Hand-over after my visit to the pool dealers' buying group.

They want a corded, tracked robotic cleaner for private in-ground pools. Their customers are tired of brushing and vacuuming by hand, and the dealers want a machine that they can repair themselves.

**The pool**
- Up to 12 by 6 m and 2 m deep; floor, and walls up to the waterline.
- Chlorinated or salted water, 5 to 35 °C, full sun. IP68.

**Supply, as it stands**
- The poolside power box gives 30 V DC, 150 W at most. It stands 3 m back from the middle of a long side.
- The two-core floating cable is 7 mm thick.

**Work**
- At least 10 m a minute on the floor.
- At least 12 m³ of water an hour through the filter.
- Keeps back everything from 0.15 mm up, and holds 3 litres and 1 kg of wet debris.

**Owner**
- Sees from outside when the filter is full. Empties it without tools and without turning the machine over.
- Changes worn scrubbing surfaces without tools.
- Lifts the machine out by hand. With the water still in it, that is 120 N. It must run empty within 15 s.
- At most 9 kg dry, without cable.
- Stores in a locker 500 by 500 mm and 550 mm high.

**Dealer**
- Changes the cable and anything electrical with hand tools.

**Business**
- 30,000 a year, at a factory cost of 150 euros or less, without power box.

We mould plastics and assemble in house. Around us are the usual suppliers for sheet metal, castings, machined and formed metal parts, rubber, foam, profiles, textiles, springs, electronics and motors.

## Design

**What holds it on a wall**

The wall decides the layout. Under water I can make the machine almost weightless, but what little weight remains must still be carried up by friction, so something has to press the tracks on the wall. The pump can do that if it draws water in underneath and blows it out through the top. A jet to the rear would push the machine along but give no press at all, so it loses.

I take an axial impeller of 61.4 mm with a pitch of 49 mm, straight on a 2,800 rpm motor. Without slip it would move 23 m³/h; I count on about 15. That is 4.2 kg/s, leaving between the outlet vanes at about 1.7 m/s, so the thrust is 4.2 × 1.7 = 7 N. With foam behind both shells and in the handle, I estimate 3 N of weight in water. On a wall the tracks should pull about 4 N, at half speed. That margin is thin.

**Two drive motors, not three**

The tracks need a motor each to steer. A third motor for the scrubbing rollers is tempting, but three gearmotors at 1 A and the pump at 2.6 A take 24 V × 5.6 A = 134 W of the 150 W. It would also cost another motor and another shaft seal. With two it is 110 W. So each roller is keyed to the axle of one track and turns freely on the other's; keyed to both, it would stop the tracks from turning at different speeds. The roller's tips lie at 48 mm and the track runs at a pitch radius of 43.4 mm, so the tips move a tenth faster than the ground and wipe it gently.

Both gearmotors lie in one dry box in the middle, with the pump motor upright between them: their cans end 67 mm apart, and it is 50 mm thick. Three separately sealed motors would need three housings and three cable entries. The box has one cover with an O-ring of 3 mm cord in a 2.3 mm groove, so 23% squeeze. The cover is underneath, and water pressure pushes it shut. Box and cover are glass-filled PBT, which takes up little water and keeps its seal seats true.

From each motor shaft, gears of 17, 26, 26 and 34 teeth, module 2, run to both lower wheels: 43 + 52 + 60 = 155 mm, and 2 to 1. Whichever way it travels, the trailing wheel pulls the bottom run of the track tight. At 80% duty the motors get about 24 V, less what the cable drops: about 3 V, so the duty must rise to 24 / 27 = 89%. Under load I count on about 90 rpm at the shafts and 45 at the wheels. With 34 cogs at 8.02 mm that is 12.3 m a minute.

Each side gives 2.5 N m. The hardest pull is on a dry deck: 6.5 kg × 9.81 = 64 N, all of it as friction, is 32 N a side, or 1.4 N m at 43.4 mm. So the tracks slip before the motors stall. The tracks are TPU loops with lugs inside, which the wheels' cogs drive, so the drive doesn't rely on tension. Gears and wheels are acetal and run wet; a greased gearbox would need seals at every axle.

**Water in, debris out**

A bag under the machine would be simple, but the owner would have to turn the machine over. I put the filter in a well on top instead, where it lifts out with its lid. A leaning duct brings the water up from a mouth 230 mm wide and drops it into the basket through a soft flap, which keeps the debris in. The basket is a PP frame with eleven flat panes of 100 micron mesh. Flat panes are die-cut and welded, which suits the cost; a cone over the pump has six sides so that flat ones fit there too.

The duct's flat walls are 1.7 mm of PP. Taken as a strip clamped over 184 mm, at 1 kPa and 1,300 MPa, such a wall bows 5.6 mm. A web along the middle halves the span and, where it runs, cuts that to a sixteenth, 0.35 mm; near its foot, where the duct is 224 mm wide, 0.8 mm. The open mouth above the web is still to be worked out. A rubber cuff closes the gap between duct and basket.

A clear polycarbonate window in the lid shows the debris. To empty, the owner folds the handle and tilts a button; a sprung bail rises, unlocks the canister and serves as its handle. Drains in the well's floor have flaps that the pump sucks shut. Nine windows give 2,100 mm²; about 8.5 litres over 140 mm of head take some 8 s.

**Lifting 120 N**

The handle's foam floats it upright, where a hand finds it. It swings 100° each way and lies on a shell when folded. The grip is a blown tube of 30 by 27 mm with a 2.5 mm wall. Over the 216 mm between its saddles, 120 N gives 6.5 N m and 5.5 MPa. Each arm hangs on an 8 mm stainless pin in an acetal bracket, whose plate is clamped between chassis and side drive. Webs beside the well take the load down to the deck.

**What 150 euros asks for**

At 30,000 a year nearly everything is injection moulded, and the cost aim makes me save tools. The right side drive, turned half round, is the left one; so are brackets and arms. Both end shells come from one tool with an insert for the badge. Motors are brushed, without encoders; the board reads a stall from the current. Shells, lid, side covers and handle are ASA for the sun; the mostly hidden chassis is cheaper ABS.

The pump gland is turned brass C360, because bearing and seals need true seats and it cuts fast. It can lose zinc in pool water. The springs are 301, which can pit in salt. Salted water rules out both: before release the gland must become dezincification-resistant brass and the springs 316, and then pass a soak test.

**Wires, assembly and repair**

The supply plug has its live pins 7.92 mm apart, the pump's 5 mm and the gearmotors' 3.96 mm, so no lead closes a circuit on another kind's header. The cable passes through an arm and a bend sleeve, and is clamped to the chassis, so its plug takes no pull.

The motor block is built and leak-tested first, then raised into the chassis. Side drives go on over two dowels with the rollers between them; a loose cross pin in each shaft finds its slot in the gear. The handle follows, and its bracket screws are driven from inside across the empty well. Only then come impeller, cowl, duct and base.

That order costs the dealer time. To change the cable he takes out canister, base, duct, cowl and impeller, then the right side drive. The motor block needs both drives off.

**Check against the brief**

- Floor and walls: the floor, and the walls with an empty filter, are to be tested; the walls with a full one are missed. The wall needs 3 N of an estimated 4 N. A kilogram of sand adds 6 N in water, so a full machine stays on the floor until it is emptied; 1/6 kg already uses up the margin. To pull 3 + 6 = 9 N, the pump would have to press 2.25 times as hard, which takes 2.25^1.5 × 62 W = 210 W of the 150 W, so I ask the buying group: is it enough if the machine does the walls first, while its filter is nearly empty? The model that follows does nothing about this yet, and I hold back its release until they answer.
- Reach: met; 15.2 m of cable against 3 + 8.5 + 2 = 13.5 m.
- Supply: met at rated load, 110 W and, with 0.75 mm² cores, some 12 W in the cable. Missed with both drives at their 2.2 A limit: 24 × (4.4 + 2.6) = 168 W, so the board must throttle the pump then, which isn't in the model yet; the peaks at starting are to be tested.
- Speed on the floor: met by calculation, 12.3 m a minute.
- Flow: about 15 m³/h, to be tested.
- Filter: the 0.1 mm mesh is fine enough; the hard joints at the basket's rim and cone are to be tested, and need soft lips if 0.15 mm grains pass. Volume met with about 4 litres, of which 2.9 lie below the inlet shelf. The kilogram of debris hangs on two snap catches under the lid, which are to be tested.
- Seeing and emptying: met, once the handle is folded.
- Scrubbing surfaces: met; the roller skins hook into a groove and change by hand with the roller in place.
- Lifting 120 N: grip and pins hold by calculation, even at 64 + 83 = 147 N with all 8.5 litres still inside: the grip at 6.7 MPa of ASA's 40 or so, each pin at 74 N × 8 mm, or 12 MPa, of about 200; welds and moulded bosses are to be tested.
- Draining: about 8 s, to be tested.
- Mass: estimated at 6.5 kg; a kilogram more would still pass.
- Locker: met, 432 by 406 by 486 mm; about 445 mm long with the handle folded.
- IP68, water and sun: salt and sun are missed as drawn, by the brass, the springs and the ABS hub caps. The caps must change to ASA, the other two as said above; the sealing and the changed parts are then to be tested.
- Repair with hand tools: met, but slow; motors and board are changed together, as one sealed block.
- Cost: not costed; parts and assembly must be priced against the 150 euros before release. The shared tools, the two brushed drive motors and the flat mesh serve it.

design.py (build123d, millimetres) builds the pieces and their assembly, and ends with product, the parts list, where each made piece names the folder of its shop programs. Its other words: bodies: what moves as one, the first standing still; joins: how the copies of a body hold; joints: a tree, each at 0 in the pose drawn; stops: copies that meet at the end of a range; couples: gears, screws, belts and cables; rolls: how it runs on the floor; springs: their two ends; cables: drawn only; order: each copy with the way it comes from, and how far; show: about six seconds of the product at work; along: threaded on before the wire is fixed; beside: lies by the product; limbs: a latch, tab or flap that bends as part of its piece; carries: the load of its use; yearly: how many are made in a year; spec: the ratings, loads, sizes and flows of such a product; drives: what moves each axis; tools: tool points with their payload. Part 1 of 4:

FILE: design.py
"""Tracked robotic pool cleaner. x runs across, y forward to the badge end, z up."""
import functools
import math

from build123d import *


# ---------------------------------------------------------------- general
YEARLY = 30000
WALL = 2.5
DRAFT = 1.0  # walls
RIB_DRAFT = 0.6  # ribs, bosses and bores
SCREW_D, PILOT, CLEAR, BOSS_D = 3.9, 3.1, 4.3, 8.4  # stainless thread-forming screws
SMALL_PILOT, SMALL_CLEAR = 2.3, 3.2  # the same, 2.9 mm
PEG_D, PEG_HOLE, PEG_HEAD = 3.4, 3.6, 4.8  # barbed pegs of the soft flaps

# ---------------------------------------------------------------- running gear
# Side-drive pieces are drawn in their own frame: x forward, y up, z outward from the plane SIDE_X.
SIDE_X = 148
HALF_BASE, AXLE_Z, TOP_Z = 155, 47, 170
CORNERS = [(HALF_BASE, AXLE_Z), (0, TOP_Z), (-HALF_BASE, AXLE_Z)]
SLOPE = math.degrees(math.atan2(TOP_Z - AXLE_Z, HALF_BASE))
SLOPE_LONG = math.hypot(TOP_Z - AXLE_Z, HALF_BASE)
WHEEL_R, BELT_R, SHOULDER_R, TRACK_R = 42, 43.9, 45.6, 47
TRACK_IN, TRACK_OUT, TREADS = 15, 52, 35
GROOVE_IN, GROOVE_OUT, GROOVE_R = 31, 36, 39  # between wheel and hub cap, for the track's rib
TRACK_TIGHT, TRACK_LAND = 0.5, 5  # the lands beside the rib are 3 mm shorter than the way round the wheels, so that the track lies snug
LUGS, COGS, LUG_WIDE, COG_WIDE = 122, 34, (3.6, 2), (4, 2.7)  # the track's lugs and the wheels' cogs that drive them; widths at root and tip
LUG_PITCH = 2 * (SLOPE_LONG + HALF_BASE) / (LUGS - COGS)
PITCH_R = LUG_PITCH * COGS / (2 * math.pi)
PLATE_R, PLATE_STEP, PLATE_INSET, PLATE_RIM, PLATE_BLEND = 43, 113, 6, 14, 5.5
TAB_FROM, TAB_TO, TAB_OVER = 14, 42, 6  # track guides, along the slope from the lower wheel
COVER_R, COVER_IN, COVER_CROWN, COVER_CROWN_Z, COVER_SPHERE = 40.5, 38, 68, 54, 640
COVER_CREASE_Z, COVER_CHIN = 70, 11  # the facet under the crease leans in by this angle
COVER_BEVEL, COVER_BEVEL_FOOT = 48, ((15, 44), (185, 52))  # along each slope: its angle, and its height at the cover's edge at two places
COVER_SCREWS = [(69, 20), (-69, 20), (46, 124), (-46, 124)]
COVER_SEAT, COVER_CLEAR = 42, 4.5  # the screws' holes are ISO 273 medium
LOW_SCREW, HIGH_SCREW = (69, 69), (17, 200)  # side drive to chassis, each also mirrored
DOWEL_AT, DOWEL_D, DOWEL_LONG = (80, 88), 6, 9  # two tapered pins on the chassis locate each side drive
GUSSET_R, GUSSETS = 27, 6  # round each wheel bearing, inside the gear ring
MODULE, INPUT_TEETH, TRANSFER_TEETH, WHEEL_TEETH, BACKLASH = 2, 17, 26, 34, 0.3
INNER_U = MODULE * (INPUT_TEETH + TRANSFER_TEETH) / 2
OUTER_U = INNER_U + MODULE * TRANSFER_TEETH
GEAR_IN, GEAR_OUT, POST_D, POST_END = 3.5, 15.5, 14, 20
TUBE_WALL, TUBE_SLOT = 1.2, 1  # one round tube locates the cover on its gear post; those on the other three are this much longer along the row
AXLE_D, BUSH_D, BUSH_LONG, BUSH_FLANGE, BEARING_END = 14, 16, 12, 22, 30  # flanged plain bush 14 x 16 x 12
AXLE_HEAD_D, AXLE_HEAD_IN, AXLE_IN, AXLE_OUT, ROLLER_HEX, WHEEL_HEX = 17, -9, -19, 44, 14, 11
WEB_IN, HUB_IN = 16, 31.2
HOOK_R, HOOK_WIDE, CAP_FLOOR, CAP_TOP = 24, 6, 49, 54
ROLLER_HALF, CORE_R, SKIN_BORE_R, SKIN_R, TAB_ROOT_R, ROLLER_R = 145, 26.9, 26.4, 28, 33, 48  # the skin is stretched 2% over the core; the floor bends its tabs 1 mm
BLADE_ROWS, TAB_PITCH, TAB_WIDE, TABS, CORE_WALL, SKIN_SEAM = 18, 27.2, 19, 11, 1.3, 48
DOVETAIL_R, DOVETAIL, SLIT = 23.9, (4.4, 6.2), 1  # the core's groove that the skin's edges hook into: its floor, its mouth and its foot

# ---------------------------------------------------------------- body
ROOF_Z, ROOF_ACROSS_R, ROOF_ALONG_R = 254, 1000, 440  # one dome for window, lid and shells; depths are under it
LID_DEPTH, SHELL_DEPTH, SKIRT_DEPTH, SEAL_DEPTH = 2, 5, 12, 14.4
SHELL_WALL, SHELL_START, SHELL_FOOT, SHELL_BLEND = 3, 24.5, 116, 4
# height; nose y; crease x, y; pillar y; corner x, y; flank x at y = 105; flank x at y = 15
SHELL_ROWS = [(112, 173, 81, 168, 172, 121, 160, 145, 148), (119, 180, 84, 175, 179, 123, 166, 147, 150),
              (128, 184.5, 87, 179, 183, 125, 169, 149, 152), (145, 186.5, 94, 179, 183, 127, 168, 151, 154),
              (168, 185.5, 102, 174, 179, 130, 164, 151, 156), (190, 181.5, 111, 165, 171, 133, 158, 151, 158),
              (207, 175, 117, 155, 163, 134, 151, 151, 160), (223, 165, 123, 142, 151, 135, 141, 150, 161),
              (246, 146, 129, 122, 131, 138, 123, 147, 162)]
SHIELD = [(66, 226), (49, 194), (38, 170), (24, 159), (0, 156)]  # half of the recess in the nose
LEDGE_Z, LEDGE_TIP_Y, BROW_Z = 147, 87, 195
GUARD_HALF, GUARD_LIP_Y, GUARD_RIBS = 138, 158, (-83, 0, 83)
NOSE_FOAM = [(0, 97, 122, 199), (20.5, 88, 125, 194)]  # height over the well's end, half width, foot and head of its two faces
SHELL_SCREWS, SHELL_PILOT_ENDS = [(70, 135), (-70, 135), (70, 185), (-70, 185)], (178, 178, 172, 172)
BADGE_Z, BADGE_Y, BADGE_LEAN = 190, 179.6, 15
LID_SIDE, LID_CORNER, LID_END, BAND_HALF = 128, (121, 136), 163, 62
WINDOW_HALF, WINDOW_FRONT, WINDOW_REAR, BEAD_X, FUNNEL_R = 100, 82, -120, 71, 47
BAIL_Z, BAIL_INSIDE, BAIL_BAR, BAIL_REACH, BAIL_SWING = 239.5, 105, 88, 108, 90
HUB_R, HUB_X, LOCK_R, LOCK_D, LOCK_PLAY, PIN_D, PIN_HOLE = 15, (116, 124.2), 10, 4.4, 0.65, 4, 3.96
BUTTON_HALF, BUTTON_Y, BUTTON_Z, BUTTON_TOP, BUTTON_SWING, EAR_X = 31, 118, 214, 250, 7, 25
LATCH_HALF, LATCH_ANGLE = 12, 26  # the bail's hook under the button's nose
SPRING_WIRE, SPRING_R, SPRING_PITCH, SPRING_TURNS, SPRING_LEG = 0.8, 3.4, 1.15, 6.5, 12
SPRING_TOE = 10  # both legs are bent in by this angle, so that they stay on their seats however the coil slides on its pin
DECK_Z, DECK_TOP, WELL_X, WELL_Y = 96, 98.5, 124.5, 148
LOUVRES = (152, 166, 180, 194)
WEB_TOP, WEB_FOOT_Y, WEB_X = (25.4, 227), 40, 146  # two webs on each side carry the pivot bracket's load down to the deck
DRAINS, DRAIN_Y, DRAIN_PEG_X, DRAIN_PEG_Y = (-62, 0, 62), -78, 17, 18
DRAIN_WIDE, DRAIN_LONG, DRAIN_PITCH = 12.5, 20, 15  # three windows to a drain; the bars between them carry its flap against the suction
BASE_Z, BASE_HALF_Y, BASE_POST, BASE_POST_TOP = 13, 108, (131, 87), 84
BLADE_Y, BLADE_PEGS = -68, (-114, -57, 0, 57, 114)
INLET_Y, INLET_HALF, INLET_GAP, FEED_Y, FEED_HALF, FEED_GAP, DUCT_WALL, DUCT_STEP = 72, 115, 24, 107.5, 92, 17, 1.7, 1.4
DUCT_TOP, CUFF_DEEP, CUFF_LIP, CUFF_PRESS = 192, 4, 3.9, 0.5  # the cuff's lip is drawn unbent, into the basket's shelf
TIE_FOOT, TIE_HEAD, TIE_THICK, TIE_DRAFT = 35, 164, 1, 0.5  # a web along the duct's middle ties its flat walls together against the pump's suction
TIE_NOTCH, TIE_NOTCH_R, TIE_FLARE = 7.5, 6, 3.5  # above its head it runs out as a flared rib on each wall, and leaves the mouth open
BASKET_Z, SHELF_Z, BASKET_HALF, BASKET_END = 107, 195, (100, 113), 132
BASKET_REAR, BASKET_FRONT, BASKET_WALL, MESH = 120, (72, 90), 2.2, 0.5
CONE_R, CONE_LEAN, CONE_TOP = 53, 6, 230.5  # six-sided, so that flat panes fit it; from its axis to a side at the floor
CATCH_Z, CATCH_HALF, FLAP_PEGS, FLAP_PEG_Y = 203, 9, (-80, -45, 45, 80), 126
BOW_HALF, BOW_WIDE, BOW_THICK = 100, 10, 2  # a bowed flange keeps the basket's rear wall and its barb out against the lid's tab
PULL_HALF, PULL_Z, PULL_POCKETS = 25, 186, 5  # the front catch runs on below the shelf, where a finger gets behind it
BLEED_X, BLEED = 55, (2.4, 8)  # two slots in the window let the air out from under the lid

# ---------------------------------------------------------------- motor block
BOX_X, BOX_Y, BOX_Z, BOX_ROOF, BOX_WALL, FLANGE_X, FLANGE_Y = 134.6, 41.5, 24, 83, 3, 147.5, 55.7
BOX_SCREWS = [(x, s * 51.5) for x in (-120, -60, 0, 60, 120) for s in (1, -1)] + [(s * 143.3, y) for s in (1, -1) for y in (-25, 25)]
BOX_MOUNTS, COWL_SCREW_X, COVER_Z = [(88, 28), (-88, 28), (88, -28), (-88, -28)], 46, 19.5
CORD, CORD_GROOVE, CORD_DEEP, CORD_OUT = 3, 4, 2.3, 3.2
GEARMOTOR_X, GEARMOTOR_D, GEARMOTOR_PCD, SHAFT_D, SHAFT_END, CROSS_PIN_X = 130, 36, 28, 8, 160, 150
CROSS_PIN_D, CROSS_PIN_LONG = 3, 16
SPIGOT_D, SPIGOT_HIGH = 22, 2.5  # the gearmotor's centring boss
SEAL_D, SEAL_WIDE, SEAL_X, MOTOR_SEAT_X = 16, 7, 137, 137.8  # shaft seal 8 x 16 x 7
PUMP_D, PUMP_LONG, PUMP_FACE, PUMP_SCREW_X, TOWER_R = 50, 80, 139, 21, 26.5
GLAND_D, GLAND_FLANGE, GLAND_COLLAR, GLAND_LONG, GLAND_LIP, NECK_TOP = 26, 30, 2, 24, 10, 153
GLAND_GROOVE, BEARING_D, BEARING_WIDE, BEARING_FLOAT = (9.5, 12.2, 23), 22, 7, 0.5  # O-ring 22.5 x 2; bearing 608, and the room at each of its faces
BEARING_BORE, BEARING_SEAT = BEARING_D + 0.01, BEARING_WIDE + 2 * BEARING_FLOAT  # H7: the outer ring slides in, and leaves the thrust to the motor's bearings
JOURNAL_D, SEAL_TRACK_D, SHOULDER_D = SHAFT_D + 0.004, SHAFT_D - 0.01, 10  # the pump shaft: k5 under the inner ring, g6 beyond it, and the shoulder that the ring is pressed to
PUMP_BOSS, PUMP_TAIL = 4, 1  # the motor's rear boss, and the shaft's end beyond it
IMPELLER_Z, IMPELLER_R, BLADES, BLADE_RISE = 176, 30.7, 3, 12  # a pitch of 49 mm: 15 m3 an hour and 7 N of thrust at 2800 rpm
OUTLET_R, COWL_R, COWL_COLLAR, COWL_TOP, VANES, SLOT_ROWS = 31.5, 34, 227.2, 235, 12, (148, 156, 164, 172)
COWL_TURN, COLLAR_GAP = 45, 0.8  # the basket's cone stays clear of the cowl's collar
SCREW_CORD, SQUEEZED = 1, 0.78  # the O-rings under the heads of the pump motor's screws
BONDED = (3.1, 7.5, 1)  # the bonded seal washers under the heads of the gearmotors' screws: bore of the lip, outside, thickness
SPACER_KEY = (2.4, 14.5, 2)  # a rib on each end wall lets the wedge seat one way only: its width, its foot above the axis, its height
SOCKET_X, CABLE_Y, CABLE_D, SOCKET_FLAT = 123, -17.5, 7, 11
CLAMP_Z, CLAMP_PITCH, CLAMP_X, CLAMP_GAP, CLAMP_THICK = 144, 18, 129.3, 5.8, 3.5  # the cord grip on the chassis squeezes the cable by a sixth
BOARD_X, BOARD_Z, BOARD_SIZE, BOARD_HOLE, BOARD_THICK = -86, 75, (84, 72), (37, 31), 1.6
# x and y on the board, and the span of the two live pins: two-pole JST VH for the gearmotors, three-pole VH with its middle pin idle for the supply, JST NV for the pump
BOARD_PLUGS = {"supply": (20, -28, 7.92), "left": (-14, -28, 3.96), "right": (-14, 28, 3.96), "pump": (21.5, 28, 5)}

# ---------------------------------------------------------------- handle
PIVOT_Z, HANDLE_SWING, BRACKET_HALF, BRACKET_OUT, ARM_SCREW = 247, 100, 23.5, 162.5, (178, 259)
PIVOT_D, PIVOT_HEAD_D, PIVOT_IN, PIVOT_SHOULDER, PIVOT_OUT = 8, 12, 146.5, 170.2, 173
CLIP_GROOVE = (13.5, 14.5, 7)  # from the pin's head, and its diameter: E-clip DIN 6799
RELIEF_AT, RELIEF_Z, RELIEF_NECK, RELIEF_FLANGE, RELIEF_LONG = (138, -12), 235, 9.6, 12.5, 22  # the cable's bend sleeve in the bracket
# outer x, z; inner x, z; half thickness; crown of the outer face; depth and fullness of the inner rounding
ARM_ROWS = [(192, 230, 164, 230, 12, 2, 5, 0.9), (193, 247, 163.6, 247, 17.5, 2.5, 5, 0.9), (194, 272, 163.5, 272, 24, 3, 5, 0.9),
            (194.6, 305, 162.8, 302, 29.5, 3.5, 6, 0.9), (194.2, 350, 160.5, 345, 33.5, 4, 7, 0.88), (192.6, 400, 156, 379, 35, 4, 12, 0.8),
            (190, 440, 152.5, 395, 35, 4, 22, 0.68), (186, 464, 149.5, 401, 35, 4.5, 28, 0.6), (178.5, 477.5, 146.5, 404, 35, 6, 30, 0.57),
            (164, 483.5, 141, 407, 35, 7.5, 31, 0.55), (137, 485.5, 126, 412, 34.5, 8, 31, 0.55), (108, 486, 100, 418, 34, 8, 31, 0.55),
            (56, 485, 52, 424, 33, 8, 30, 0.55)]
ARM_END, GRIP_ENTRY_X = ((64, 422), (101, 484)), 75  # the slanted face that the grip enters
OVAL_IN, OVAL_OUT = (155, 322, 50, 15), (197, 344, 73, 26)  # x, middle z, half height, half width
GRIP_Z, GRIP_BEND, GRIP_HALF, GRIP_PEG_X, GRIP_HOLE, GRIP_SECTION = 447.5, 600, 113, 96, 8, (15, 13.5)
GRIP_SADDLE_X, GRIP_SADDLE_TOP, ARM_RIB = 108, 458, 1.6  # a second seat for the grip, inside the head
BULKHEAD = ((150, 381), (195, 416))  # the ceiling over the oval
HEAD_LAND = [(182, 400), (180, 468.4, 19), (102.4, 470, 6), (89.6, 449), (106.5, 463.8, 5), (175, 462.4, 14)]  # the raised land round the head's face
ARM_DRAIN_X, ARM_DRAIN_D = 188, 3
ARM_VENT_X, ARM_VENT_D, FLOOD_GAP = 120, 2.5, (159, 180, 1.2)  # the head floods through the bulkhead and vents at its top
FOAM_HALF = 31  # shut in between the arm's halves
FLOAT_HALF, FLOAT_R, FLOAT_NOTCH, FLOAT_SCREW_Y, FLOAT_X, FLOATS_Y = 55, 25, 6.6, 13, 150, (345, 470)

ALONG_X = Plane.YZ  # sketch x = y, sketch y = z
ALONG_Y = Plane((0, 0, 0), x_dir=(-1, 0, 0), z_dir=(0, 1, 0))  # sketch x = -x, sketch y = z
HALF_TURN = Rot(0, 0, 180)
RIGHT = ALONG_X.offset(SIDE_X).location
LEFT = HALF_TURN * RIGHT
SUB, KEEP = Mode.SUBTRACT, Mode.INTERSECT


# ================================================================ sketches and features
def figure(*points):
    """A closed sketch. (x, y) is a corner, (x, y, r) a rounded one, [x, y] a point that an arc passes through."""
    edges, count = [], len(points)
    for k, a in enumerate(points):
        if isinstance(a, list):
            continue
        b, c = points[(k + 1) % count], points[(k + 2) % count]
        edges.append(Edge.make_three_point_arc(a[:2], tuple(b), c[:2]) if isinstance(b, list) else Edge.make_line(a[:2], b[:2]))
    face = Face(Wire(edges))
    for x, y, r in (p for p in points if len(p) == 3):
        face = face.fillet_2d(r, [min(face.vertices(), key=lambda v: math.hypot(v.X - x, v.Y - y))])
    return face if face.normal_at().Z > 0 else -face


def both_sides(*points):
    """Points of the right half, followed by their mirror images on the way back."""
    return [*points, *(type(p)((-p[0], *p[1:])) for p in points[::-1] if p[0])]


def disc(d, x=0, y=0):
    return Face(Wire.make_circle(d / 2, Plane((x, y, 0))))


def slotted(d, longer, x, y):
    """A disc that is drawn out along x."""
    a, r = longer / 2, d / 2
    return figure((x - a, y - r), (x + a, y - r), [x + a + r, y], (x + a, y + r), (x - a, y + r), [x - a - r, y]) if longer else disc(d, x, y)


def oblong(x0, x1, y0, y1, r=0):
    return figure(*((x, y, r) if r else (x, y) for x, y in ((x0, y0), (x1, y0), (x1, y1), (x0, y1))))


def polar(r, angle):
    return r * math.cos(math.radians(angle)), r * math.sin(math.radians(angle))


def hexagon(flats):
    return figure(*(polar(flats / math.sqrt(3), 60 * k) for k in range(6)))


def slab(sketch, z0, z1, draft=0.0, on=Plane.XY):
    """The sketch drawn out from z0 to z1 along the plane's normal; a positive draft narrows it toward z1."""
    solid = Solid.extrude(Pos(0, 0, z0) * sketch, (0, 0, z1 - z0))
    if draft:
        walls = [f for f in solid.faces() if abs(f.normal_at().Z) < 0.5]
        solid = solid.draft(walls, Plane((0, 0, z0), z_dir=(0, 0, z1 - z0)), draft)
    return on.location * solid


def lathed(*points, on=Plane.XY):
    """A profile of (radius, height) turned about the plane's normal."""
    return on.location * Solid.revolve(Plane.XZ.location * figure(*points), 360, Axis.Z)


def blend(*levels, on=Plane.XY):
    """A straight loft through (height, sketch) levels."""
    return on.location * Solid.make_loft([Pos(0, 0, z) * sketch.outer_wire() for z, sketch in levels], ruled=True)


def cuboid(x0, x1, y0, y1, z0, z1):
    return slab(oblong(min(x0, x1), max(x0, x1), min(y0, y1), max(y0, y1)), z0, z1)


def pad(sketch, z0, z1, draft=0.0, on=Plane.XY):
    add(slab(sketch, z0, z1, draft, on))


def pocket(sketch, z0, z1, draft=0.0, on=Plane.XY):
    add(slab(sketch, z0, z1, draft, on), mode=SUB)


def posts(d, places, z0, z1, draft=RIB_DRAFT, on=Plane.XY):
    add([slab(disc(d, *p), z0, z1, draft, on) for p in places])


def holes(d, places, z0, z1, draft=0.0, on=Plane.XY):
    add([slab(disc(d, *p), z0, z1, draft, on) for p in places], mode=SUB)


def around(shape, count, start=0.0):
    return [Rot(0, 0, start + 360 * k / count) * shape for k in range(count)]


def pair(shape):
    """The shape and its mirror image across the robot's middle."""
    return [shape, shape.mirror(Plane.YZ)]


def mirrored(x, y):
    return [(x, y), (-x, y)]


def quartered(x, y):
    return [(x, y), (-x, y), (-x, -y), (x, -y)]


def evenly(rows, count, measure):
    """Rows at even steps on a smooth curve through the given ones, which it never overshoots."""
    steps = [measure(a, b) for a, b in zip(rows, rows[1:])]
    rates = [[(v - u) / h for u, v in zip(a, b)] for a, b, h in zip(rows, rows[1:], steps)]
    slopes = [rates[0], *([2 * p * q / (p + q) if p * q > 0 else 0 for p, q in zip(a, b)] for a, b in zip(rates, rates[1:])), rates[-1]]
    out = []
    for i in range(count):
        s, k = i * sum(steps) / (count - 1), 0
        while k < len(steps) - 1 and s > steps[k]:
            s, k = s - steps[k], k + 1
        t, h = s / steps[k], steps[k]
        out.append([(1 + 2 * t) * (1 - t) ** 2 * a + t * (1 - t) ** 2 * h * p + t * t * (3 - 2 * t) * b + t * t * (t - 1) * h * q
                    for a, b, p, q in zip(rows[k], rows[k + 1], slopes[k], slopes[k + 1])])
    return out


def roof_z(x, y, depth):
    ring = ROOF_ACROSS_R - ROOF_ALONG_R + math.sqrt((ROOF_ALONG_R - depth) ** 2 - y * y)
    return ROOF_Z - ROOF_ACROSS_R + math.sqrt(ring * ring - x * x)


@functools.cache
def roof(depth):
    """All that lies under the dome of the top, lowered by depth."""
    grid = range(-200, 201, 50)
    dome = Face.make_surface_from_array_of_points([[(x, y, roof_z(x, y, depth)) for x in grid] for y in grid], tol=0.001, min_deg=5, max_deg=6)
    return Solid.extrude(dome, (0, 0, -170))


def layer(sketch, top, bottom, draft=0.0, at=235):
    """The sketch between two depths under the dome; it has its size at the height at, and a positive draft narrows it upward."""
    grown = slab(sketch, at, 196, -draft).faces().sort_by(Axis.Z)[0] if draft else Pos(0, 0, 196) * sketch
    return (slab(Pos(0, 0, -196) * grown, 196, 262, draft) & roof(top)) - roof(bottom)


def barbed_peg(grip):
    """A soft peg that is pulled through a wall of that thickness, standing on z = 0."""
    return lathed((0, -0.5), (PEG_D / 2, -0.5), (PEG_D / 2, grip), (PEG_HEAD / 2, grip), (PEG_HEAD / 2, grip + 0.5), (1.1, grip + 2.8), (0, grip + 2.8))


# ================================================================ end shells
@functools.cache
def shell_body(inset):
    """The skin of an end shell, or a surface that far inside it: nose panel, two proud corner pillars, and flanks."""
    rows, sections = evenly(SHELL_ROWS, 14, lambda a, b: b[0] - a[0]), []
    for k, (z, nose, crease_x, crease_y, pillar_y, corner_x, corner_y, flank_x, start_x) in enumerate(rows):
        low, high = rows[max(k - 1, 0)], rows[min(k + 1, len(rows) - 1)]
        back = inset * math.hypot(1, (high[3] - low[3]) / (high[0] - low[0]))
        crease = Vector(crease_x - 3 + 0.3 * inset, crease_y - back, z)
        pillar = Vector(crease_x + 1 + 0.3 * inset, pillar_y - 1.15 * back, z)
        side = [pillar, Vector(corner_x - 0.6 * inset, corner_y - 0.85 * back, z), Vector(flank_x - 1.03 * inset, 105, z), Vector(start_x - inset, 15 - inset, z)]
        reach = (side[1] - pillar).length / 0.28
        right = [Edge.make_line(crease, pillar), Edge.make_spline(side, [Vector(0.96, -0.28) * reach, Vector(0.04, -1) * 230], parameters=[0, 0.28, 0.62, 1], scale=False)]
        flip = lambda p: Vector(-p.X, p.Y, p.Z)
        sections.append(Wire([Edge.make_three_point_arc(flip(crease), (0, nose - back, z), crease), *right, Edge.make_line(side[-1], flip(side[-1])),
                              *(e.mirror(Plane.YZ) for e in right[::-1])]))
    return Solid.make_loft(sections)


def scoop(inset):
    """What the air-scoop styling takes out of the right flank, between its ledge and its brow."""
    floor = lambda y, z: 133 - inset + 0.2 * (159 - y) + 0.06 * (z - LEDGE_Z)
    ledge = lambda y: LEDGE_Z - inset - 0.035 * (y - LEDGE_TIP_Y)
    brow = lambda y: BROW_Z + 0.5 * inset - 0.05 * (y - LEDGE_TIP_Y)
    section = lambda y: figure((-floor(y, ledge(y)), ledge(y)), (-floor(y, brow(y)), brow(y)), (-floor(y, brow(y)) - 60, brow(y) + 42), (-floor(y, ledge(y)) - 60, ledge(y)))
    return blend(*((y, section(y)) for y in (60, 200)), on=ALONG_Y)


def shell_form(inset):
    """Skin, roof, foot and scoops together."""
    foot = slab(figure((0, SHELL_FOOT - 2 + inset), (200, SHELL_FOOT + 1.5 + inset), (200, 260), (0, 260)), -170, 170, on=ALONG_X)
    form = (shell_body(inset) & roof(SHELL_DEPTH + inset) & foot).solid()
    if not inset:
        levels = form.faces().filter_by(lambda f: f.area > 20000).sort_by(Axis.Z)
        form = form.fillet(SHELL_BLEND, [e for f in (levels[0], levels[-1]) for e in f.edges() if e.center().Y > 30])
    return form.cut(*pair(scoop(inset)))


def lid_outline(inset=0.0, r=3):
    x, y = LID_CORNER[0] - inset, LID_CORNER[1] - 0.7 * inset
    return figure((x, y, r), [0, LID_END - inset], (-x, y, r), [inset - LID_SIDE, 0], (-x, -y, r), [0, inset - LID_END], (x, -y, r), [LID_SIDE - inset, 0])


def shell_openings():
    """Cut from a shell: the side windows and the slope that follows the track, and the lid's opening."""
    sides = figure((-20, 270), (SHELL_START, 270), (SHELL_START, 208), (91, 197, 3), (99, LEDGE_Z + 1.5), (LEDGE_TIP_Y, LEDGE_Z + 1.2), (LEDGE_TIP_Y, LEDGE_Z - 4), (120, 108), (120, 100), (-20, 100))
    return [slab(sides, 126, 200, on=ALONG_X), slab(sides, -200, -126, on=ALONG_X), cuboid(-126, 126, -20, SHELL_START, 100, 270), slab(lid_outline(-1), 204, 270)]


def guard_form(inset):
    """The roller guard or its room: a lip under the shell, and an arch behind the roller."""
    top, lip = SHELL_FOOT + 1.5 + inset, GUARD_LIP_Y - inset
    back = [(20, 55), (20, top)] if inset else [(95, 62), (114, top)]
    section = figure((170, top), (170, 106 + inset), (GUARD_LIP_Y - 6, 106 + inset - 0.1), [121 - 0.6 * inset, 92 + 0.8 * inset], (101 - 1.3 * inset, 62 - 0.7 * inset), *back)
    return slab(section, -150, 150, on=ALONG_X) & slab(figure(*both_sides((GUARD_HALF - 3 - inset, lip, 26 - inset), (GUARD_HALF - inset + 2, 10))), 50, 130)


def badge_outline(grow=0.0):
    return figure((-19 - grow, 15 + grow, 5), [0, 17 + grow], (19 + grow, 15 + grow, 5), (13 + grow, -13.5 - grow, 6), [0, -16.5 - grow], (-13 - grow, -13.5 - grow, 6))


BADGE_PLANE = Plane((0, BADGE_Y, BADGE_Z), x_dir=(-1, 0, 0), z_dir=(0, *polar(1, BADGE_LEAN)))
SHIELD_PLANE = Plane((0, 186.5, 156), x_dir=(-1, 0, 0), z_dir=(0, *polar(1, 24)))


def shield_recess():
    """The shallow U in the nose, with its sloping edge."""
    levels = []
    for depth in (-4, 14):
        half = [(x + depth * (1 if x else 0) * min(x / 40, 1), (z - 156) / math.cos(math.radians(24)) - depth * max(1 - x / 50, 0)) for x, z in SHIELD]
        curve = Edge.make_spline(both_sides(*half)[:len(half)] + [(-x, y) for x, y in half[-2::-1]], parameters=list(range(2 * len(half) - 1)))
        levels.append((depth, Face(Wire([curve, Edge.make_line(curve @ 1, curve @ 0)]))))
    return blend(*levels, on=SHIELD_PLANE) - shell_body(1.4)


@functools.cache
def make_rear_shell():
    """Drawn at the front; the rear one is turned half round."""
    with BuildPart() as shell:
        add(shell_form(0))
        add(shield_recess(), mode=SUB)
        add(slab(oblong(-BAND_HALF, BAND_HALF, 200, 260), WELL_Y, 190, -3, ALONG_Y) - roof(SHELL_DEPTH + 1.3), mode=SUB)  # the recess runs over the top, into the lid's strip
        add(shell_form(SHELL_WALL) - [slab(disc(BOSS_D, *p), WELL_Y, 190, -RIB_DRAFT, ALONG_Y) for p in SHELL_SCREWS], mode=SUB)
        add(shell_openings(), mode=SUB)
        add(guard_form(0))
        add(guard_form(SHELL_WALL), mode=SUB)
        rib = figure((GUARD_LIP_Y - 1, 111.5), (GUARD_LIP_Y + 3, 111), [GUARD_LIP_Y + 4.5, 104], (GUARD_LIP_Y + 1, 97.8), (126, 97.2), (137, 103.4), (GUARD_LIP_Y - 1, 107.5))
        add([slab(rib, x - 1.5, x + 1.5, on=ALONG_X) & slab(oblong(-x - 1.45, -x + 1.45, 90, 120), 120, 170, RIB_DRAFT, ALONG_Y) for x in GUARD_RIBS])
        for place, end in zip(SHELL_SCREWS, SHELL_PILOT_ENDS):
            holes(PILOT + 0.2, [place], WELL_Y, end, 0.5, ALONG_Y)
    return shell.part


def make_front_shell():
    """The rear shell's tool with an insert for the badge's seat."""
    with BuildPart() as shell:
        add(make_rear_shell())
        add(slab(badge_outline(0.3), -3, 0, on=BADGE_PLANE) - shell_body(2.2) & slab(badge_outline(0.3), -3.1, 0.1, on=BADGE_PLANE))
        pocket(badge_outline(0.3), 0, 3, -20, BADGE_PLANE)
    return shell.part


def make_nose_float():
    """Closed-cell foam on a shell's four bosses. With both, the robot weighs 3 N in water, and 2 N with the air that its corners keep.
    On a wall it runs at half speed, and needs 3 N of the 4 N that its tracks pull there under the jet and the mouth's suction."""
    with BuildPart() as foam:
        add(blend(*((WELL_Y + y, oblong(-half, half, foot, head, 12)) for y, half, foot, head in NOSE_FOAM), on=ALONG_Y))
        add(shell_body(SHELL_WALL), mode=KEEP)  # its upper corners bear on the shell
        holes(BOSS_D + 0.1, SHELL_SCREWS, WELL_Y, WELL_Y + 30, -1.5, ALONG_Y)
    return foam.part


def make_badge():
    """A plain shield with a raised rim; its print is left off."""
    with BuildPart() as badge:
        pad(badge_outline(), 0, 2.6, 10)
        pocket(badge_outline(-2.2), 2.6, 1.8, 20)
    return badge.part


# ================================================================ side drives
def triangle(r):
    """The outline that a band takes round three wheels of radius r."""
    points, turns = [], [-90, 90 - SLOPE, 90 + SLOPE, 270]
    for (u, v), a, b in zip(CORNERS, turns, turns[1:]):
        at = lambda angle: (u + polar(r, angle)[0], v + polar(r, angle)[1])
        points += [at(a), list(at((a + b) / 2)), at(b)]
    return figure(*points)


def on_slope(along, out):
    """A point by the front slope: along it from the lower wheel, and outward from the line of the wheels' middles."""
    (a, b), (c, d) = polar(along, 180 - SLOPE), polar(out, 90 - SLOPE)
    return HALF_BASE + a + c, AXLE_Z + b + d


def track_legs():
    """The track's path in turn: wheel's middle, the angles between which it wraps, and the straight after it."""
    turns = [-90, 90 - SLOPE, 90 + SLOPE, 270]
    return list(zip(CORNERS, turns, turns[1:], (SLOPE_LONG, SLOPE_LONG, 2 * HALF_BASE)))


def track_place(s, r):
    """A plane s along the track's line of radius r: x across the track, y along it, z outward."""
    for (u, v), a, b, straight in track_legs():
        wrap = math.radians(b - a) * r
        if s < wrap + straight:
            angle = a + math.degrees(min(s, wrap) / r)
            spot = Vector(u, v) + Vector(polar(r, angle)) + Vector(polar(max(s - wrap, 0), angle + 90))
            return Plane(spot + Vector(0, 0, (TRACK_IN + TRACK_OUT) / 2), x_dir=(0, 0, 1), z_dir=Vector(polar(1, angle)))
        s -= wrap + straight


def taper(root, tip, widths):
    """The section of a lug or a cog between two values of x; its root runs on into what it stands on."""
    sunk = root + math.copysign(0.6, root - tip)
    return figure((sunk, -widths[0] / 2), (root, -widths[0] / 2), (tip, -widths[1] / 2), (tip, widths[1] / 2), (root, widths[0] / 2), (sunk, widths[0] / 2))


# The gears hold the lower wheels half a cog apart, and the bottom run is 38.65 pitches; each wheel takes half of the difference in its play.
LUG_START = (0.5 - 2 * HALF_BASE / LUG_PITCH % 1) / 2 * LUG_PITCH
COG_START = -90 + 180 / COGS


def make_track():
    """An endless crowned band with drive lugs and a guide rib inside, and chevron grooves from both edges. It is drawn unstretched, into the wheels"""
    middle, half = (TRACK_IN + TRACK_OUT) / 2, (TRACK_OUT - TRACK_IN) / 2
    land, rib, tip = WHEEL_R - TRACK_TIGHT, (GROOVE_OUT - GROOVE_IN) / 2, GROOVE_R + 0.3 - TRACK_TIGHT
    inside = [(WHEEL_R, half), (WHEEL_R, rib + TRACK_LAND + 1), (land, rib + TRACK_LAND), (land, rib - 0.3), (tip, rib - 0.6)]
    section = Plane.XZ.location * figure((SHOULDER_R, TRACK_IN), [TRACK_R, middle], (SHOULDER_R, TRACK_OUT), *((r, middle + z) for r, z in inside), *((r, middle - z) for r, z in inside[::-1]))
    pitch = (2 * math.pi * SHOULDER_R + 2 * SLOPE_LONG + 2 * HALF_BASE) / TREADS
    chevron = figure((half + 1, 9.6), [3, 5.4], (3 - half, 0.6), (3 - half, -0.6), [3, -5.4], (half + 1, -9.6), (half + 1, -4.2), [10, -3.2], (3.5, -1.4), [2.5, 0], (3.5, 1.4), [10, 3.2], (half + 1, 4.2))
    grooves = [slab(chevron, -3, 3), Rot(0, 0, 180) * slab(chevron, -3, 3)]
    belt = slab(triangle(BELT_R), 0, 60)
    lug = slab(taper(WHEEL_R - PITCH_R, GROOVE_R + 0.3 - PITCH_R, LUG_WIDE), 1, middle - WEB_IN - 1, RIB_DRAFT, Plane((0, 0, 0), x_dir=(0, 0, 1), z_dir=(-1, 0, 0)))
    with BuildPart() as track:
        for (u, v), a, b, straight in track_legs():
            add(Pos(u, v) * Rot(0, 0, a) * Solid.revolve(section, b - a, Axis.Z))
            add(Pos(u, v) * Rot(0, 0, b) * Solid.extrude(section, (0, straight, 0)))
        add([track_place((k + 0.3) * pitch / 2, SHOULDER_R).location * grooves[k % 2] - belt for k in range(2 * TREADS)], mode=SUB)
        add([track_place(LUG_START + k * LUG_PITCH, PITCH_R).location * lug for k in range(1, LUGS + 1)])
    return track.part


def tray(inset):
    """The back plate's outside, or its room: a shallow triangle, deeper below for the gears."""
    wide = slab(triangle(PLATE_R - inset), PLATE_RIM + inset, inset, DRAFT)
    wide = wide.fillet(PLATE_BLEND - inset, wide.faces().sort_by(Axis.Z)[0].edges())
    return wide - slab(oblong(-220, 220, PLATE_STEP - inset, 230), PLATE_INSET + inset, -1, DRAFT)


def guide_tabs():
    block = figure(on_slope(TAB_FROM, PLATE_R - 1.5), (*on_slope(TAB_FROM, TRACK_R + 4), 1.5), (*on_slope(TAB_TO, TRACK_R + 4), 1.5), on_slope(TAB_TO, PLATE_R - 1.5))
    lip = figure(on_slope(TAB_FROM, TRACK_R + 1), (*on_slope(TAB_FROM, TRACK_R + 4), 1.5), (*on_slope(TAB_TO, TRACK_R + 4), 1.5), on_slope(TAB_TO, TRACK_R + 1))
    return pair(slab(block, PLATE_RIM, PLATE_RIM - 4, DRAFT)) + pair(slab(lip, PLATE_RIM, TRACK_IN + TAB_OVER, DRAFT))


GEAR_POSTS = [(u, AXLE_Z) for u in (INNER_U, OUTER_U, -INNER_U, -OUTER_U)]
INPUT_HUB_D, INPUT_HUB_IN = 22, -2.2


def make_back_plate():
    """Closes the gearbox, and carries the gear posts, the track guides and, in reamed seats, the wheel bushes."""
    with BuildPart() as plate:
        add(tray(0))
        add(tray(WALL), mode=SUB)
        add(guide_tabs())
        # wheel bearings
        posts(BUSH_D + 6.6, CORNERS[::2], 1, BEARING_END)
        posts(BUSH_D + 6.6, CORNERS[1:2], PLATE_INSET + 1, BEARING_END)
        posts(BUSH_D + 6.6, CORNERS[1:2], PLATE_INSET + 1, 0)
        for corner, foot in zip(CORNERS, (1, PLATE_INSET + 1, 1)):
            gusset = figure((BUSH_D / 2 + 2, foot), (GUSSET_R, foot), (GUSSET_R, foot + WALL), (BUSH_D / 2 + 2, WEB_IN - 1))
            add([Pos(*corner) * g for g in around(slab(gusset, -1, 1, on=Plane.XZ) & slab(oblong(0, 30, -0.8, 0.8), 0, WEB_IN, RIB_DRAFT), GUSSETS, 30)])
        lead_in = [(0, 0), (BUSH_D / 2 + 0.5, 0), (BUSH_D / 2, 0.5)]
        add([Pos(*c) * lathed(*lead_in, *((r, BEARING_END - z) for r, z in lead_in[::-1])) for c in CORNERS], mode=SUB)
        # gear posts with their thrust faces, and the input gear's hole
        posts(POST_D + 6, GEAR_POSTS, 1, GEAR_IN - 0.2, 0)
        add([Pos(*p) * lathed((0, 1), (POST_D / 2, 1), (POST_D / 2 - 0.18, POST_END - 0.8), (POST_D / 2 - 0.9, POST_END), (0, POST_END)) for p in GEAR_POSTS])
        holes(POST_D - 4.4, GEAR_POSTS, 0, POST_END - WALL, DRAFT)
        holes(INPUT_HUB_D + 1, [(0, AXLE_Z)], -1, WALL + 1)
        holes(DOWEL_D + 0.2, mirrored(*DOWEL_AT), -1, WALL + 1)
        # hollow towers for the cover's four screws
        for p in COVER_SCREWS:
            foot = 0 if p[1] < PLATE_STEP else PLATE_INSET
            posts(12.4, [p], COVER_SEAT, foot + 1, -RIB_DRAFT)
            holes(8.4, [p], COVER_SEAT - WALL, -1, -RIB_DRAFT)
        holes(COVER_CLEAR, COVER_SCREWS, COVER_SEAT - WALL, COVER_SEAT)
        # bosses for the screws from the chassis
        posts(BOSS_D, mirrored(*LOW_SCREW), 1, 16)
        holes(PILOT + 0.15, mirrored(*LOW_SCREW), 0, 14.5, 0.5)
        posts(BOSS_D, mirrored(*HIGH_SCREW), BRACKET_PLATE[1] - SIDE_X, PLATE_INSET + 1, -RIB_DRAFT)
        holes(PILOT + 0.1, mirrored(*HIGH_SCREW), BRACKET_PLATE[1] - SIDE_X, PLATE_INSET, 0.5)
    return plate.part

@functools.cache
def cover_dome(inset):
    r = COVER_SPHERE - inset
    rim, high = polar(r, 67)
    return Pos(0, COVER_CROWN_Z, COVER_CROWN - COVER_SPHERE) * lathed((0, 550), (rim, 550), (rim, high), list(polar(r, 80)), (0, r))


COVER_CHIN_PLANE = Plane((0, COVER_CREASE_Z, COVER_CROWN - 0.7), x_dir=(1, 0, 0), z_dir=(0, *polar(1, 90 + COVER_CHIN)))


def cover_bevel(inset):
    """Cut from the cover's edge along the front slope."""
    on = Plane((*on_slope(0, COVER_R), -inset / math.cos(math.radians(COVER_BEVEL))), x_dir=(*polar(1, 90 - SLOPE), 0), z_dir=(*polar(1, -SLOPE), 0))
    run, rise = polar(20, COVER_BEVEL)
    return blend(*((-along, figure((run / 4, z - rise / 4), (run / 4, z + rise), (-run, z + rise))) for along, z in COVER_BEVEL_FOOT), on=on)


@functools.cache
def cover_form(inset, foot):
    """The side cover's outside, or its room: a dome with a chin and bevelled slopes, less three countersunk wheel wells."""
    form = slab(triangle(COVER_R - inset + (COVER_IN - foot) * math.tan(math.radians(DRAFT))), foot, 75, DRAFT) & cover_dome(inset)
    form -= [slab(oblong(-220, 220, -100, 100), -inset, 40, on=COVER_CHIN_PLANE), *pair(cover_bevel(inset))]
    for corner, lean, seam in zip(CORNERS, (28, 48, 28), (0, 90, 180)):
        r, knee = WHEEL_R + 1.2 + inset, TRACK_OUT + 1.5 - 0.7 * inset
        form -= Pos(*corner) * Rot(0, 0, seam) * lathed((0, 5), (r - 0.7, 5), (r, knee), (r + 30, knee + 30 * math.tan(math.radians(lean))), (r + 30, 100), (0, 100))
    return max(form.solids(), key=lambda s: s.volume)


def cover_tips():
    """They blunt the six points where the cover's edges run out against the wheels."""
    tip = lambda a, b: slab(figure(on_slope(a, 34), on_slope(a, 50), on_slope(b, 50), on_slope(b, 34)), 30, 70, -DRAFT)
    return pair(tip(0, 20)) + pair(tip(SLOPE_LONG, SLOPE_LONG - 20)) + pair(slab(oblong(HALF_BASE - 20, HALF_BASE, 0, 13), 30, 70, -DRAFT))


def make_side_cover():
    flute = Solid.revolve(figure((-100, 0), (100, 0), (100, 7.4), [0, 9], (-100, 7.4)), 360, Axis.X)
    slot = figure((*on_slope(62, 25), 2.9), (*on_slope(62, 31), 2.9), (*on_slope(138, 31), 2.9), (*on_slope(138, 25), 2.9))
    with BuildPart() as cover:
        add(cover_form(0, COVER_IN))
        add(COVER_CHIN_PLANE.location * Pos(0, -33.5, 7.7) * Rot(90, 0, 0) * flute, mode=SUB)
        add([s - cover_dome(1.1) for s in pair(slab(slot, 48, 70, -DRAFT))], mode=SUB)
        add(cover_tips(), mode=SUB)
        add(cover_form(WALL, 30), mode=SUB)
        tube = lambda p, longer: slab(slotted(POST_D + 2 * TUBE_WALL, longer, *p), GEAR_OUT + 0.3, 72, -0.5) - slab(slotted(POST_D, longer, *p), GEAR_OUT, 73, 0.5)
        tubes = [tube((0, AXLE_Z), 0), tube(GEAR_POSTS[0], 0), *(tube(p, TUBE_SLOT) for p in GEAR_POSTS[1:])]  # they keep the gears in place
        bosses = [slab(disc(BOSS_D, *p), COVER_SEAT, 72, -RIB_DRAFT) - slab(disc(PILOT + 0.1, *p), COVER_SEAT - 1, 73, 0.5) for p in COVER_SCREWS]
        add([s & cover_form(1.7, 10) for s in tubes + bosses])
    return cover.part


def gear_outline(teeth, start=0.0, less=0.0):
    """Involute teeth of 20 degrees, the first at the angle start; less thins them all round, for draft."""
    pitch_r = MODULE * teeth / 2
    base_r, tip_r, root_r = pitch_r * math.cos(math.radians(20)), pitch_r + MODULE - less, pitch_r - 1.25 * MODULE - less
    unroll = lambda r: math.sqrt(max(r * r / base_r ** 2 - 1, 0)) - math.acos(min(base_r / r, 1))
    half = lambda r: math.degrees((math.pi * MODULE / 4 - BACKLASH / 4 - 1.07 * less) / pitch_r + unroll(pitch_r) - unroll(r))
    radii = [root_r + (tip_r - root_r) * k / 6 for k in range(7)]
    edges = []
    for k in range(teeth):
        a, step = start + 360 * k / teeth, 360 / teeth
        edges += [Edge.make_spline([polar(r, a - half(r)) for r in radii]), Edge.make_line(polar(tip_r, a - half(tip_r)), polar(tip_r, a + half(tip_r))),
                  Edge.make_spline([polar(r, a + half(r)) for r in radii[::-1]]), Edge.make_line(polar(root_r, a + half(root_r)), polar(root_r, a + step - half(root_r)))]
    return Face(Wire(edges))


def toothed(teeth, z0, z1, start=0.0):
    return blend((z0, gear_outline(teeth, start)), (z1, gear_outline(teeth, start, 0.12)))


def make_transfer_gear():
    rim, hub, web = MODULE * (TRANSFER_TEETH / 2 - 1.25) - 2.4, POST_D / 2 + 2.6, (GEAR_IN + GEAR_OUT) / 2
    with BuildPart() as gear:
        add(toothed(TRANSFER_TEETH, GEAR_IN, GEAR_OUT))
        for face, floor in ((GEAR_IN, web - 1.25), (GEAR_OUT, web + 1.25)):
            add(lathed((hub, face), (rim, face), (rim - 0.2, floor), (hub + 0.2, floor)), mode=SUB)
        add(lathed((0, GEAR_IN), (POST_D / 2 + 0.6, GEAR_IN), (POST_D / 2 + 0.15, GEAR_IN + 0.5), (POST_D / 2 + 0.04, GEAR_OUT), (0, GEAR_OUT)), mode=SUB)
    return gear.part


def make_input_gear():
    """The cover's tube bears on its hub, as on the transfer gears. Three flared slots take the shaft's cross pin, however that stands."""
    hub_in, pin, reach = INPUT_HUB_IN, CROSS_PIN_X - SIDE_X, CROSS_PIN_LONG / 2 + 0.4
    slot = slab(figure(*both_sides((4.2, hub_in), (1.66, pin - 1.9), (1.62, pin + 1.7))), -12, 12, on=ALONG_X)
    funnel = lathed((0, hub_in), (reach + 1, hub_in), (reach, pin - 1.5), (reach - 0.05, pin + 2), (0, pin + 2))
    with BuildPart() as gear:
        add(toothed(INPUT_TEETH, GEAR_IN, GEAR_OUT))
        pad(disc(INPUT_HUB_D), GEAR_IN, hub_in, RIB_DRAFT)
        add(lathed((POST_D / 2 + 1.4, GEAR_OUT), (12.4, GEAR_OUT), (12.2, GEAR_IN + 2.5), (POST_D / 2 + 1.6, GEAR_IN + 2.5)), mode=SUB)
        add(lathed((0, hub_in), (SHAFT_D / 2 + 1.6, hub_in), (SHAFT_D / 2 + 0.14, pin - 1), (SHAFT_D / 2 + 0.1, pin + 2.5), (SHAFT_D / 2 + 0.21, GEAR_OUT), (0, GEAR_OUT)), mode=SUB)
        add(funnel & slot.fuse(*around(slot, 3)[1:]), mode=SUB)
    return gear.part


def wheel_hook():
    """One of three arms whose barbs hold the hub cap."""
    arm = figure((HOOK_R - 2.6, WEB_IN + 1), (HOOK_R + 0.2, WEB_IN + 1), (HOOK_R + 0.2, CAP_FLOOR), (HOOK_R + 0.75, CAP_FLOOR), (HOOK_R + 0.72, CAP_FLOOR + 0.6), (HOOK_R - 0.6, CAP_FLOOR + 3), (HOOK_R - 1.8, CAP_FLOOR + 3))
    return slab(arm, -5, 5, on=Plane.XZ) & slab(oblong(15, 30, -HOOK_WIDE / 2 - 0.35, HOOK_WIDE / 2 + 0.35), WEB_IN, 60, RIB_DRAFT)


def hook_window():
    """The opening in the web through which the mould reaches a barb."""
    return blend((WEB_IN - 1, oblong(HOOK_R - 0.36, HOOK_R + 3, -3.9, 3.9)), (CAP_FLOOR, oblong(HOOK_R, HOOK_R + 1.6, -3.2, 3.2)))


def make_idler_wheel():
    """A drum, open outward, with a ring of cogs for the track's lugs; the track's rib runs between these and the hub cap."""
    top, bore = CAP_FLOOR + 0.5, GROOVE_R - 2
    with BuildPart() as wheel:
        add(lathed((0, HUB_IN), (12, HUB_IN), (12.3, WEB_IN), (GROOVE_R - 0.16, WEB_IN), (GROOVE_R, GROOVE_IN), (GROOVE_R - 0.2, top - 0.4), (GROOVE_R - 0.6, top), (bore + 0.3, top),
                   (bore, WEB_IN + WALL), (14.8, WEB_IN + WALL), (14.5, HUB_IN + WALL), (8.7, HUB_IN + WALL), (8.5, AXLE_OUT), (0, AXLE_OUT)))
        add(around(slab(taper(GROOVE_R - 0.3, WHEEL_R, COG_WIDE), GROOVE_IN, WEB_IN, RIB_DRAFT), COGS, COG_START))
        add(around(slab(oblong(bore - 1, GROOVE_R + 1, -2.5, 2.5), top - 2, top, -3), 6), mode=SUB)  # they let the air out from under the hub cap
        pocket(hexagon(WHEEL_HEX + 0.2), HUB_IN, AXLE_OUT, 0.5)
        add(around(wheel_hook(), 3))
        add(around(hook_window(), 3), mode=SUB)
    return wheel.part


def make_drive_wheel():
    ring = MODULE * (WHEEL_TEETH / 2 - 1.25) - 2.6
    with BuildPart() as wheel:
        add(make_idler_wheel())
        add(toothed(WHEEL_TEETH, WEB_IN, GEAR_IN, 180 / WHEEL_TEETH) - slab(disc(2 * ring), GEAR_IN, WEB_IN, DRAFT))
    return wheel.part


def star(waist, tip, reach):
    """Three spokes with hollow flanks, the first along x."""
    points = []
    for a in (0, 120, 240):
        side = math.degrees(math.atan2(tip, reach))
        points += [polar(reach, a - side), polar(reach, a + side), (*polar(waist, a + 60), 9)]
    return figure(*points)


def make_hub_cap():
    """A stepped dish with a three-spoked frame, rimmed windows for the wheel's hooks, and a lobed hole for the driver."""
    skirt, seat = WHEEL_R - 1.8, CAP_FLOOR + 0.5
    back = [(13, 41), [29.3, 44.3], (GROOVE_R - 2.1, seat)]
    with BuildPart() as cap:
        add(lathed((skirt, GROOVE_OUT), (WHEEL_R, GROOVE_OUT), (WHEEL_R - 0.16, TRACK_OUT - 1), (WHEEL_R - 1.2, TRACK_OUT), (36.6, TRACK_OUT), [34, 49.8], (31, 47.9), (30.7, 47), [22, 44], (13, 43.2),
                   *back, (skirt - 0.15, seat)))
        add(around(slab(oblong(GROOVE_R + 0.05, skirt + 0.5, -0.7, 0.7), seat + 0.5, GROOVE_OUT + 1, RIB_DRAFT), 6, 30))  # they centre it on the drum
        spokes = slab(star(16, 9.5, 39), 41, CAP_TOP, 3) & lathed((0, 41), *back, (39, seat), (39, TRACK_OUT), [24, CAP_TOP - 0.5], (0, CAP_TOP))
        add(spokes)
        pocket(star(12.4, 5.9, 35.6), CAP_FLOOR, 60, -3)
        pocket(star(12.6, 6.1, 35.2), CAP_FLOOR - 2, 40, -3)
        add(lathed((0, CAP_FLOOR - 1), (10.2, CAP_FLOOR - 1), (9.8, CAP_TOP + 0.3, 1.5), (0, CAP_TOP + 1)))
        add(lathed((0, 45), (7.9, 45), (7.7, CAP_TOP - 1.6), (0, CAP_TOP - 1.6)), mode=SUB)
        pocket(figure(*(p for k in range(6) for p in (polar(6, 60 * k - 12), polar(6, 60 * k + 12), list(polar(4.5, 60 * k + 30))))), 50, 58)
        rim = lambda grow, r, z, draft: slab(oblong(HOOK_R - 3.7 - grow, HOOK_R + 1.3 + grow, -HOOK_WIDE / 2 - 0.6 - grow, HOOK_WIDE / 2 + 0.6 + grow, r), z, CAP_FLOOR + 1.4, draft)
        add(around(rim(1.1, 1.6, CAP_FLOOR - 0.5, 3) - rim(0, 0.5, CAP_FLOOR - 1, -3), 3))
        add(around(slab(oblong(HOOK_R - 3.4, HOOK_R + 0.05, -HOOK_WIDE / 2 - 0.3, HOOK_WIDE / 2 + 0.3), 44, 52), 3), mode=SUB)
    return cap.part


def make_axle():
    """Hollow, with a hexagon for the wheel at one end and one for the roller at the other."""
    with BuildPart() as axle:
        add(lathed((0, AXLE_HEAD_IN), (AXLE_HEAD_D / 2 - 0.5, AXLE_HEAD_IN), (AXLE_HEAD_D / 2, AXLE_HEAD_IN + 0.5), (AXLE_HEAD_D / 2, -1.1), (AXLE_D / 2 - 0.1, -1.1), (AXLE_D / 2 - 0.1, HUB_IN - 0.5), (AXLE_D / 2 - 0.6, HUB_IN), (0, HUB_IN)))
        add(slab(hexagon(ROLLER_HEX), AXLE_HEAD_IN, AXLE_IN, 0.5) & slab(disc(ROLLER_HEX - 1.6), AXLE_IN, AXLE_HEAD_IN, -35))  # its corners are pointed, to turn the roller into line
        add(slab(hexagon(WHEEL_HEX), HUB_IN, AXLE_OUT, 0.5) & slab(disc(WHEEL_HEX - 0.8), AXLE_OUT, HUB_IN, -45))
        add(lathed((0, AXLE_IN), (4.9, AXLE_IN), (4.7, -3), (4, -2), (3.7, HUB_IN - 3), (PILOT / 2 - 0.06, HUB_IN - 2), (PILOT / 2 + 0.08, AXLE_OUT), (0, AXLE_OUT)), mode=SUB)
    return axle.part


# ================================================================ rollers
def keyed_ring(r, floor, mouth, foot, *corner):
    """A round outline with a groove at the top, whose floor lies at that radius; the corners of its mouth may be rounded."""
    rim = math.sqrt(r * r - mouth * mouth / 4)
    return figure((mouth / 2, rim, *corner), (foot / 2, floor), (-foot / 2, floor), (-mouth / 2, rim, *corner), [0, -r])


CORE_KEY = DOVETAIL[1] + 2 * CORE_WALL  # the width of the groove's back, inside the core


def core_outlines():
    return keyed_ring(CORE_R, DOVETAIL_R, *DOVETAIL), keyed_ring(CORE_R - CORE_WALL, DOVETAIL_R - CORE_WALL, CORE_KEY, CORE_KEY, CORE_WALL / 2)


def make_roller_core():
    outside, inside = core_outlines()
    with BuildPart() as core:
        pad(outside, -ROLLER_HALF, ROLLER_HALF)
        pocket(inside, -ROLLER_HALF, ROLLER_HALF)
    return core.part


def make_roller_skin():
    """A wrap with rows of tabs of 55 Shore A, every other row half a pitch along. Its two edges hook into the core's groove,
    so a worn one is peeled off and a new one wrapped on with the roller in place."""
    blade = figure((SKIN_R - 0.5, -0.75), (ROLLER_R, -0.5), (ROLLER_R, 0.5), (SKIN_R - 0.5, 0.75))
    rows = []
    for count in (TABS, TABS - 1):
        gaps = [(k - count / 2) * TAB_PITCH for k in range(count + 1)]
        half = (TAB_PITCH - TAB_WIDE) / 2
        cuts = [cuboid(TAB_ROOT_R, 60, -3, 3, z - half - 20 * (k == 0), z + half + 20 * (k == count)) for k, z in enumerate(gaps)]
        rows.append(slab(blade, -ROLLER_HALF, ROLLER_HALF) - cuts)
    with BuildPart() as skin:
        pad(disc(2 * SKIN_R), -ROLLER_HALF, ROLLER_HALF)
        pocket(keyed_ring(SKIN_BORE_R, DOVETAIL_R + 0.2, DOVETAIL[0] + 0.3, DOVETAIL[1] - 0.1), -ROLLER_HALF, ROLLER_HALF)
        pocket(oblong(-SLIT / 2, SLIT / 2, 0, SKIN_R + 1), -ROLLER_HALF, ROLLER_HALF)
        add([lathed((SKIN_R - 0.4, z), (SKIN_R + 0.4, z - 0.8), (SKIN_R + 0.4, z + 0.8)) for z in (-SKIN_SEAM, SKIN_SEAM)], mode=SUB)
        add([Rot(0, 0, 360 * k / BLADE_ROWS) * rows[(k + 1) % 2] for k in range(BLADE_ROWS)])
    return skin.part


def roller_cap(socket, draft):
    """A flanged plug, keyed in the core and shut in by the axle, with a socket for its head. Six holes near its rim let the roller flood and drain."""
    flange = ROLLER_HALF - SIDE_X
    plug = lambda less: keyed_ring(CORE_R - CORE_WALL - less, DOVETAIL_R - CORE_WALL - less, CORE_KEY + 2 * less, CORE_KEY + 2 * less, CORE_WALL / 2)
    with BuildPart() as cap:
        pad(disc(2 * SKIN_R + 1), flange, flange + 1.4)
        pad(plug(0.15), flange, AXLE_IN - 3, RIB_DRAFT)
        add(slab(plug(2.3), AXLE_IN - 3, flange - 1.2, DRAFT) - slab(disc(AXLE_HEAD_D + 5), AXLE_IN - 3, flange, -DRAFT), mode=SUB)
        add(lathed((0, AXLE_HEAD_IN - 0.6), (AXLE_HEAD_D / 2 + 0.15, AXLE_HEAD_IN - 0.6), (AXLE_HEAD_D / 2 + 0.3, flange + 0.8), (AXLE_HEAD_D / 2 + 0.8, flange + 1.4), (0, flange + 1.4)), mode=SUB)
        pocket(socket, AXLE_HEAD_IN, AXLE_IN - 0.8, draft)
        pocket(disc(AXLE_HEAD_D - 0.2), AXLE_HEAD_IN - 0.5, AXLE_HEAD_IN - 3, 35)  # lead-in
        holes(7, [polar(19.2, 60 * k) for k in range(6)], flange - 2, flange + 2)
    return cap.part


def make_roller_drive_cap():
    return roller_cap(hexagon(ROLLER_HEX + 0.3), 0.5)


def make_roller_idle_cap():
    return roller_cap(disc(AXLE_HEAD_D), DRAFT)


# ================================================================ handle
def arm_body(inset):
    """The front half of the right arm, or a surface that far inside it, lofted up the leg and round into the head."""
    sections = []
    for ox, oz, ix, iz, h, crown, deep, full in evenly(ARM_ROWS, 30, lambda a, b: 0.7 * math.dist(a[:2], b[:2]) + 0.3 * math.dist(a[2:4], b[2:4])):
        across = Vector(ix - ox, 0, iz - oz)
        slant = 1 + 0.25 * abs(across.X * across.Z) / across.length ** 2 * 2
        at = lambda u, y: Vector(ox, y, oz) + across.normalized() * u
        u0, u1, top, r, foot = inset * slant, across.length - inset * slant, h - inset, 5.5 - 0.8 * inset, -2 - inset
        edge, face, knee = u0 + crown + r, top - (0 if inset else 0.7), u1 - deep + 0.5 * inset
        sections.append(Wire([Edge.make_bezier(at(u0 - 0.1, foot), at(u0 + 0.3, 0.55 * top), at(u0 + crown, top - r)),
                              Edge.make_bezier(at(u0 + crown, top - r), at(u0 + crown + 0.25 * r, top), at(edge, top)),
                              Edge.make_line(at(edge, top), at(edge + 1, face)), Edge.make_line(at(edge + 1, face), at(knee, face)),
                              Edge.make_bezier(at(knee, face), at(knee + full * (u1 - knee), face), at(u1 - 0.03 * top, full * top), at(u1 + 0.05, foot)),
                              Edge.make_line(at(u1 + 0.05, foot), at(u0 - 0.1, foot))]))
    return Solid.make_loft(sections)


def arm_ends(inset):
    """Cut from the arm: the slanted face at the grip, and the round nose under the pivot."""
    (x0, z0), (x1, z1) = ARM_END
    lean = (x1 - x0) / (z1 - z0)
    at = lambda z, y: -(x0 + lean * (z - z0) + 1.17 * inset + 0.06 * y)
    head = blend(*((y, figure((0, 400), (at(400, y), 400), (at(478 - inset - 0.22 * y, y), 478 - inset - 0.22 * y), [at(485, y) - 4 + 0.13 * y, 484.6 - inset - 0.22 * y], (at(486, y) - 14 + 0.13 * y, 487.5 - inset - 0.22 * y),
                              (at(486, y) - 14 + 0.13 * y, 500), (0, 500))) for y in (-8, 40)), on=ALONG_Y)
    low = PIVOT_Z - 13 + inset
    nose = slab(figure((-9, low - 0.2), (0, low), [11.5 - 0.6 * inset, low + 4.6 - 0.2 * inset], (20 - inset, PIVOT_Z + 4), (30, PIVOT_Z + 4), (30, 220), (-9, 220)), 150, 210, on=ALONG_X)
    return [head, nose]


def end_band(near, far):
    """A slice along the head's slanted face, between two distances from it."""
    (x0, z0), (x1, z1) = ARM_END
    at = lambda z, y, dx: (-(x0 + (x1 - x0) * (z - z0) / (z1 - z0) + 0.06 * y + dx), z)
    return blend(*((y, figure(at(410, y, near), at(473, y, near), at(473, y, far), at(410, y, far))) for y in (-8, 40)), on=ALONG_Y)
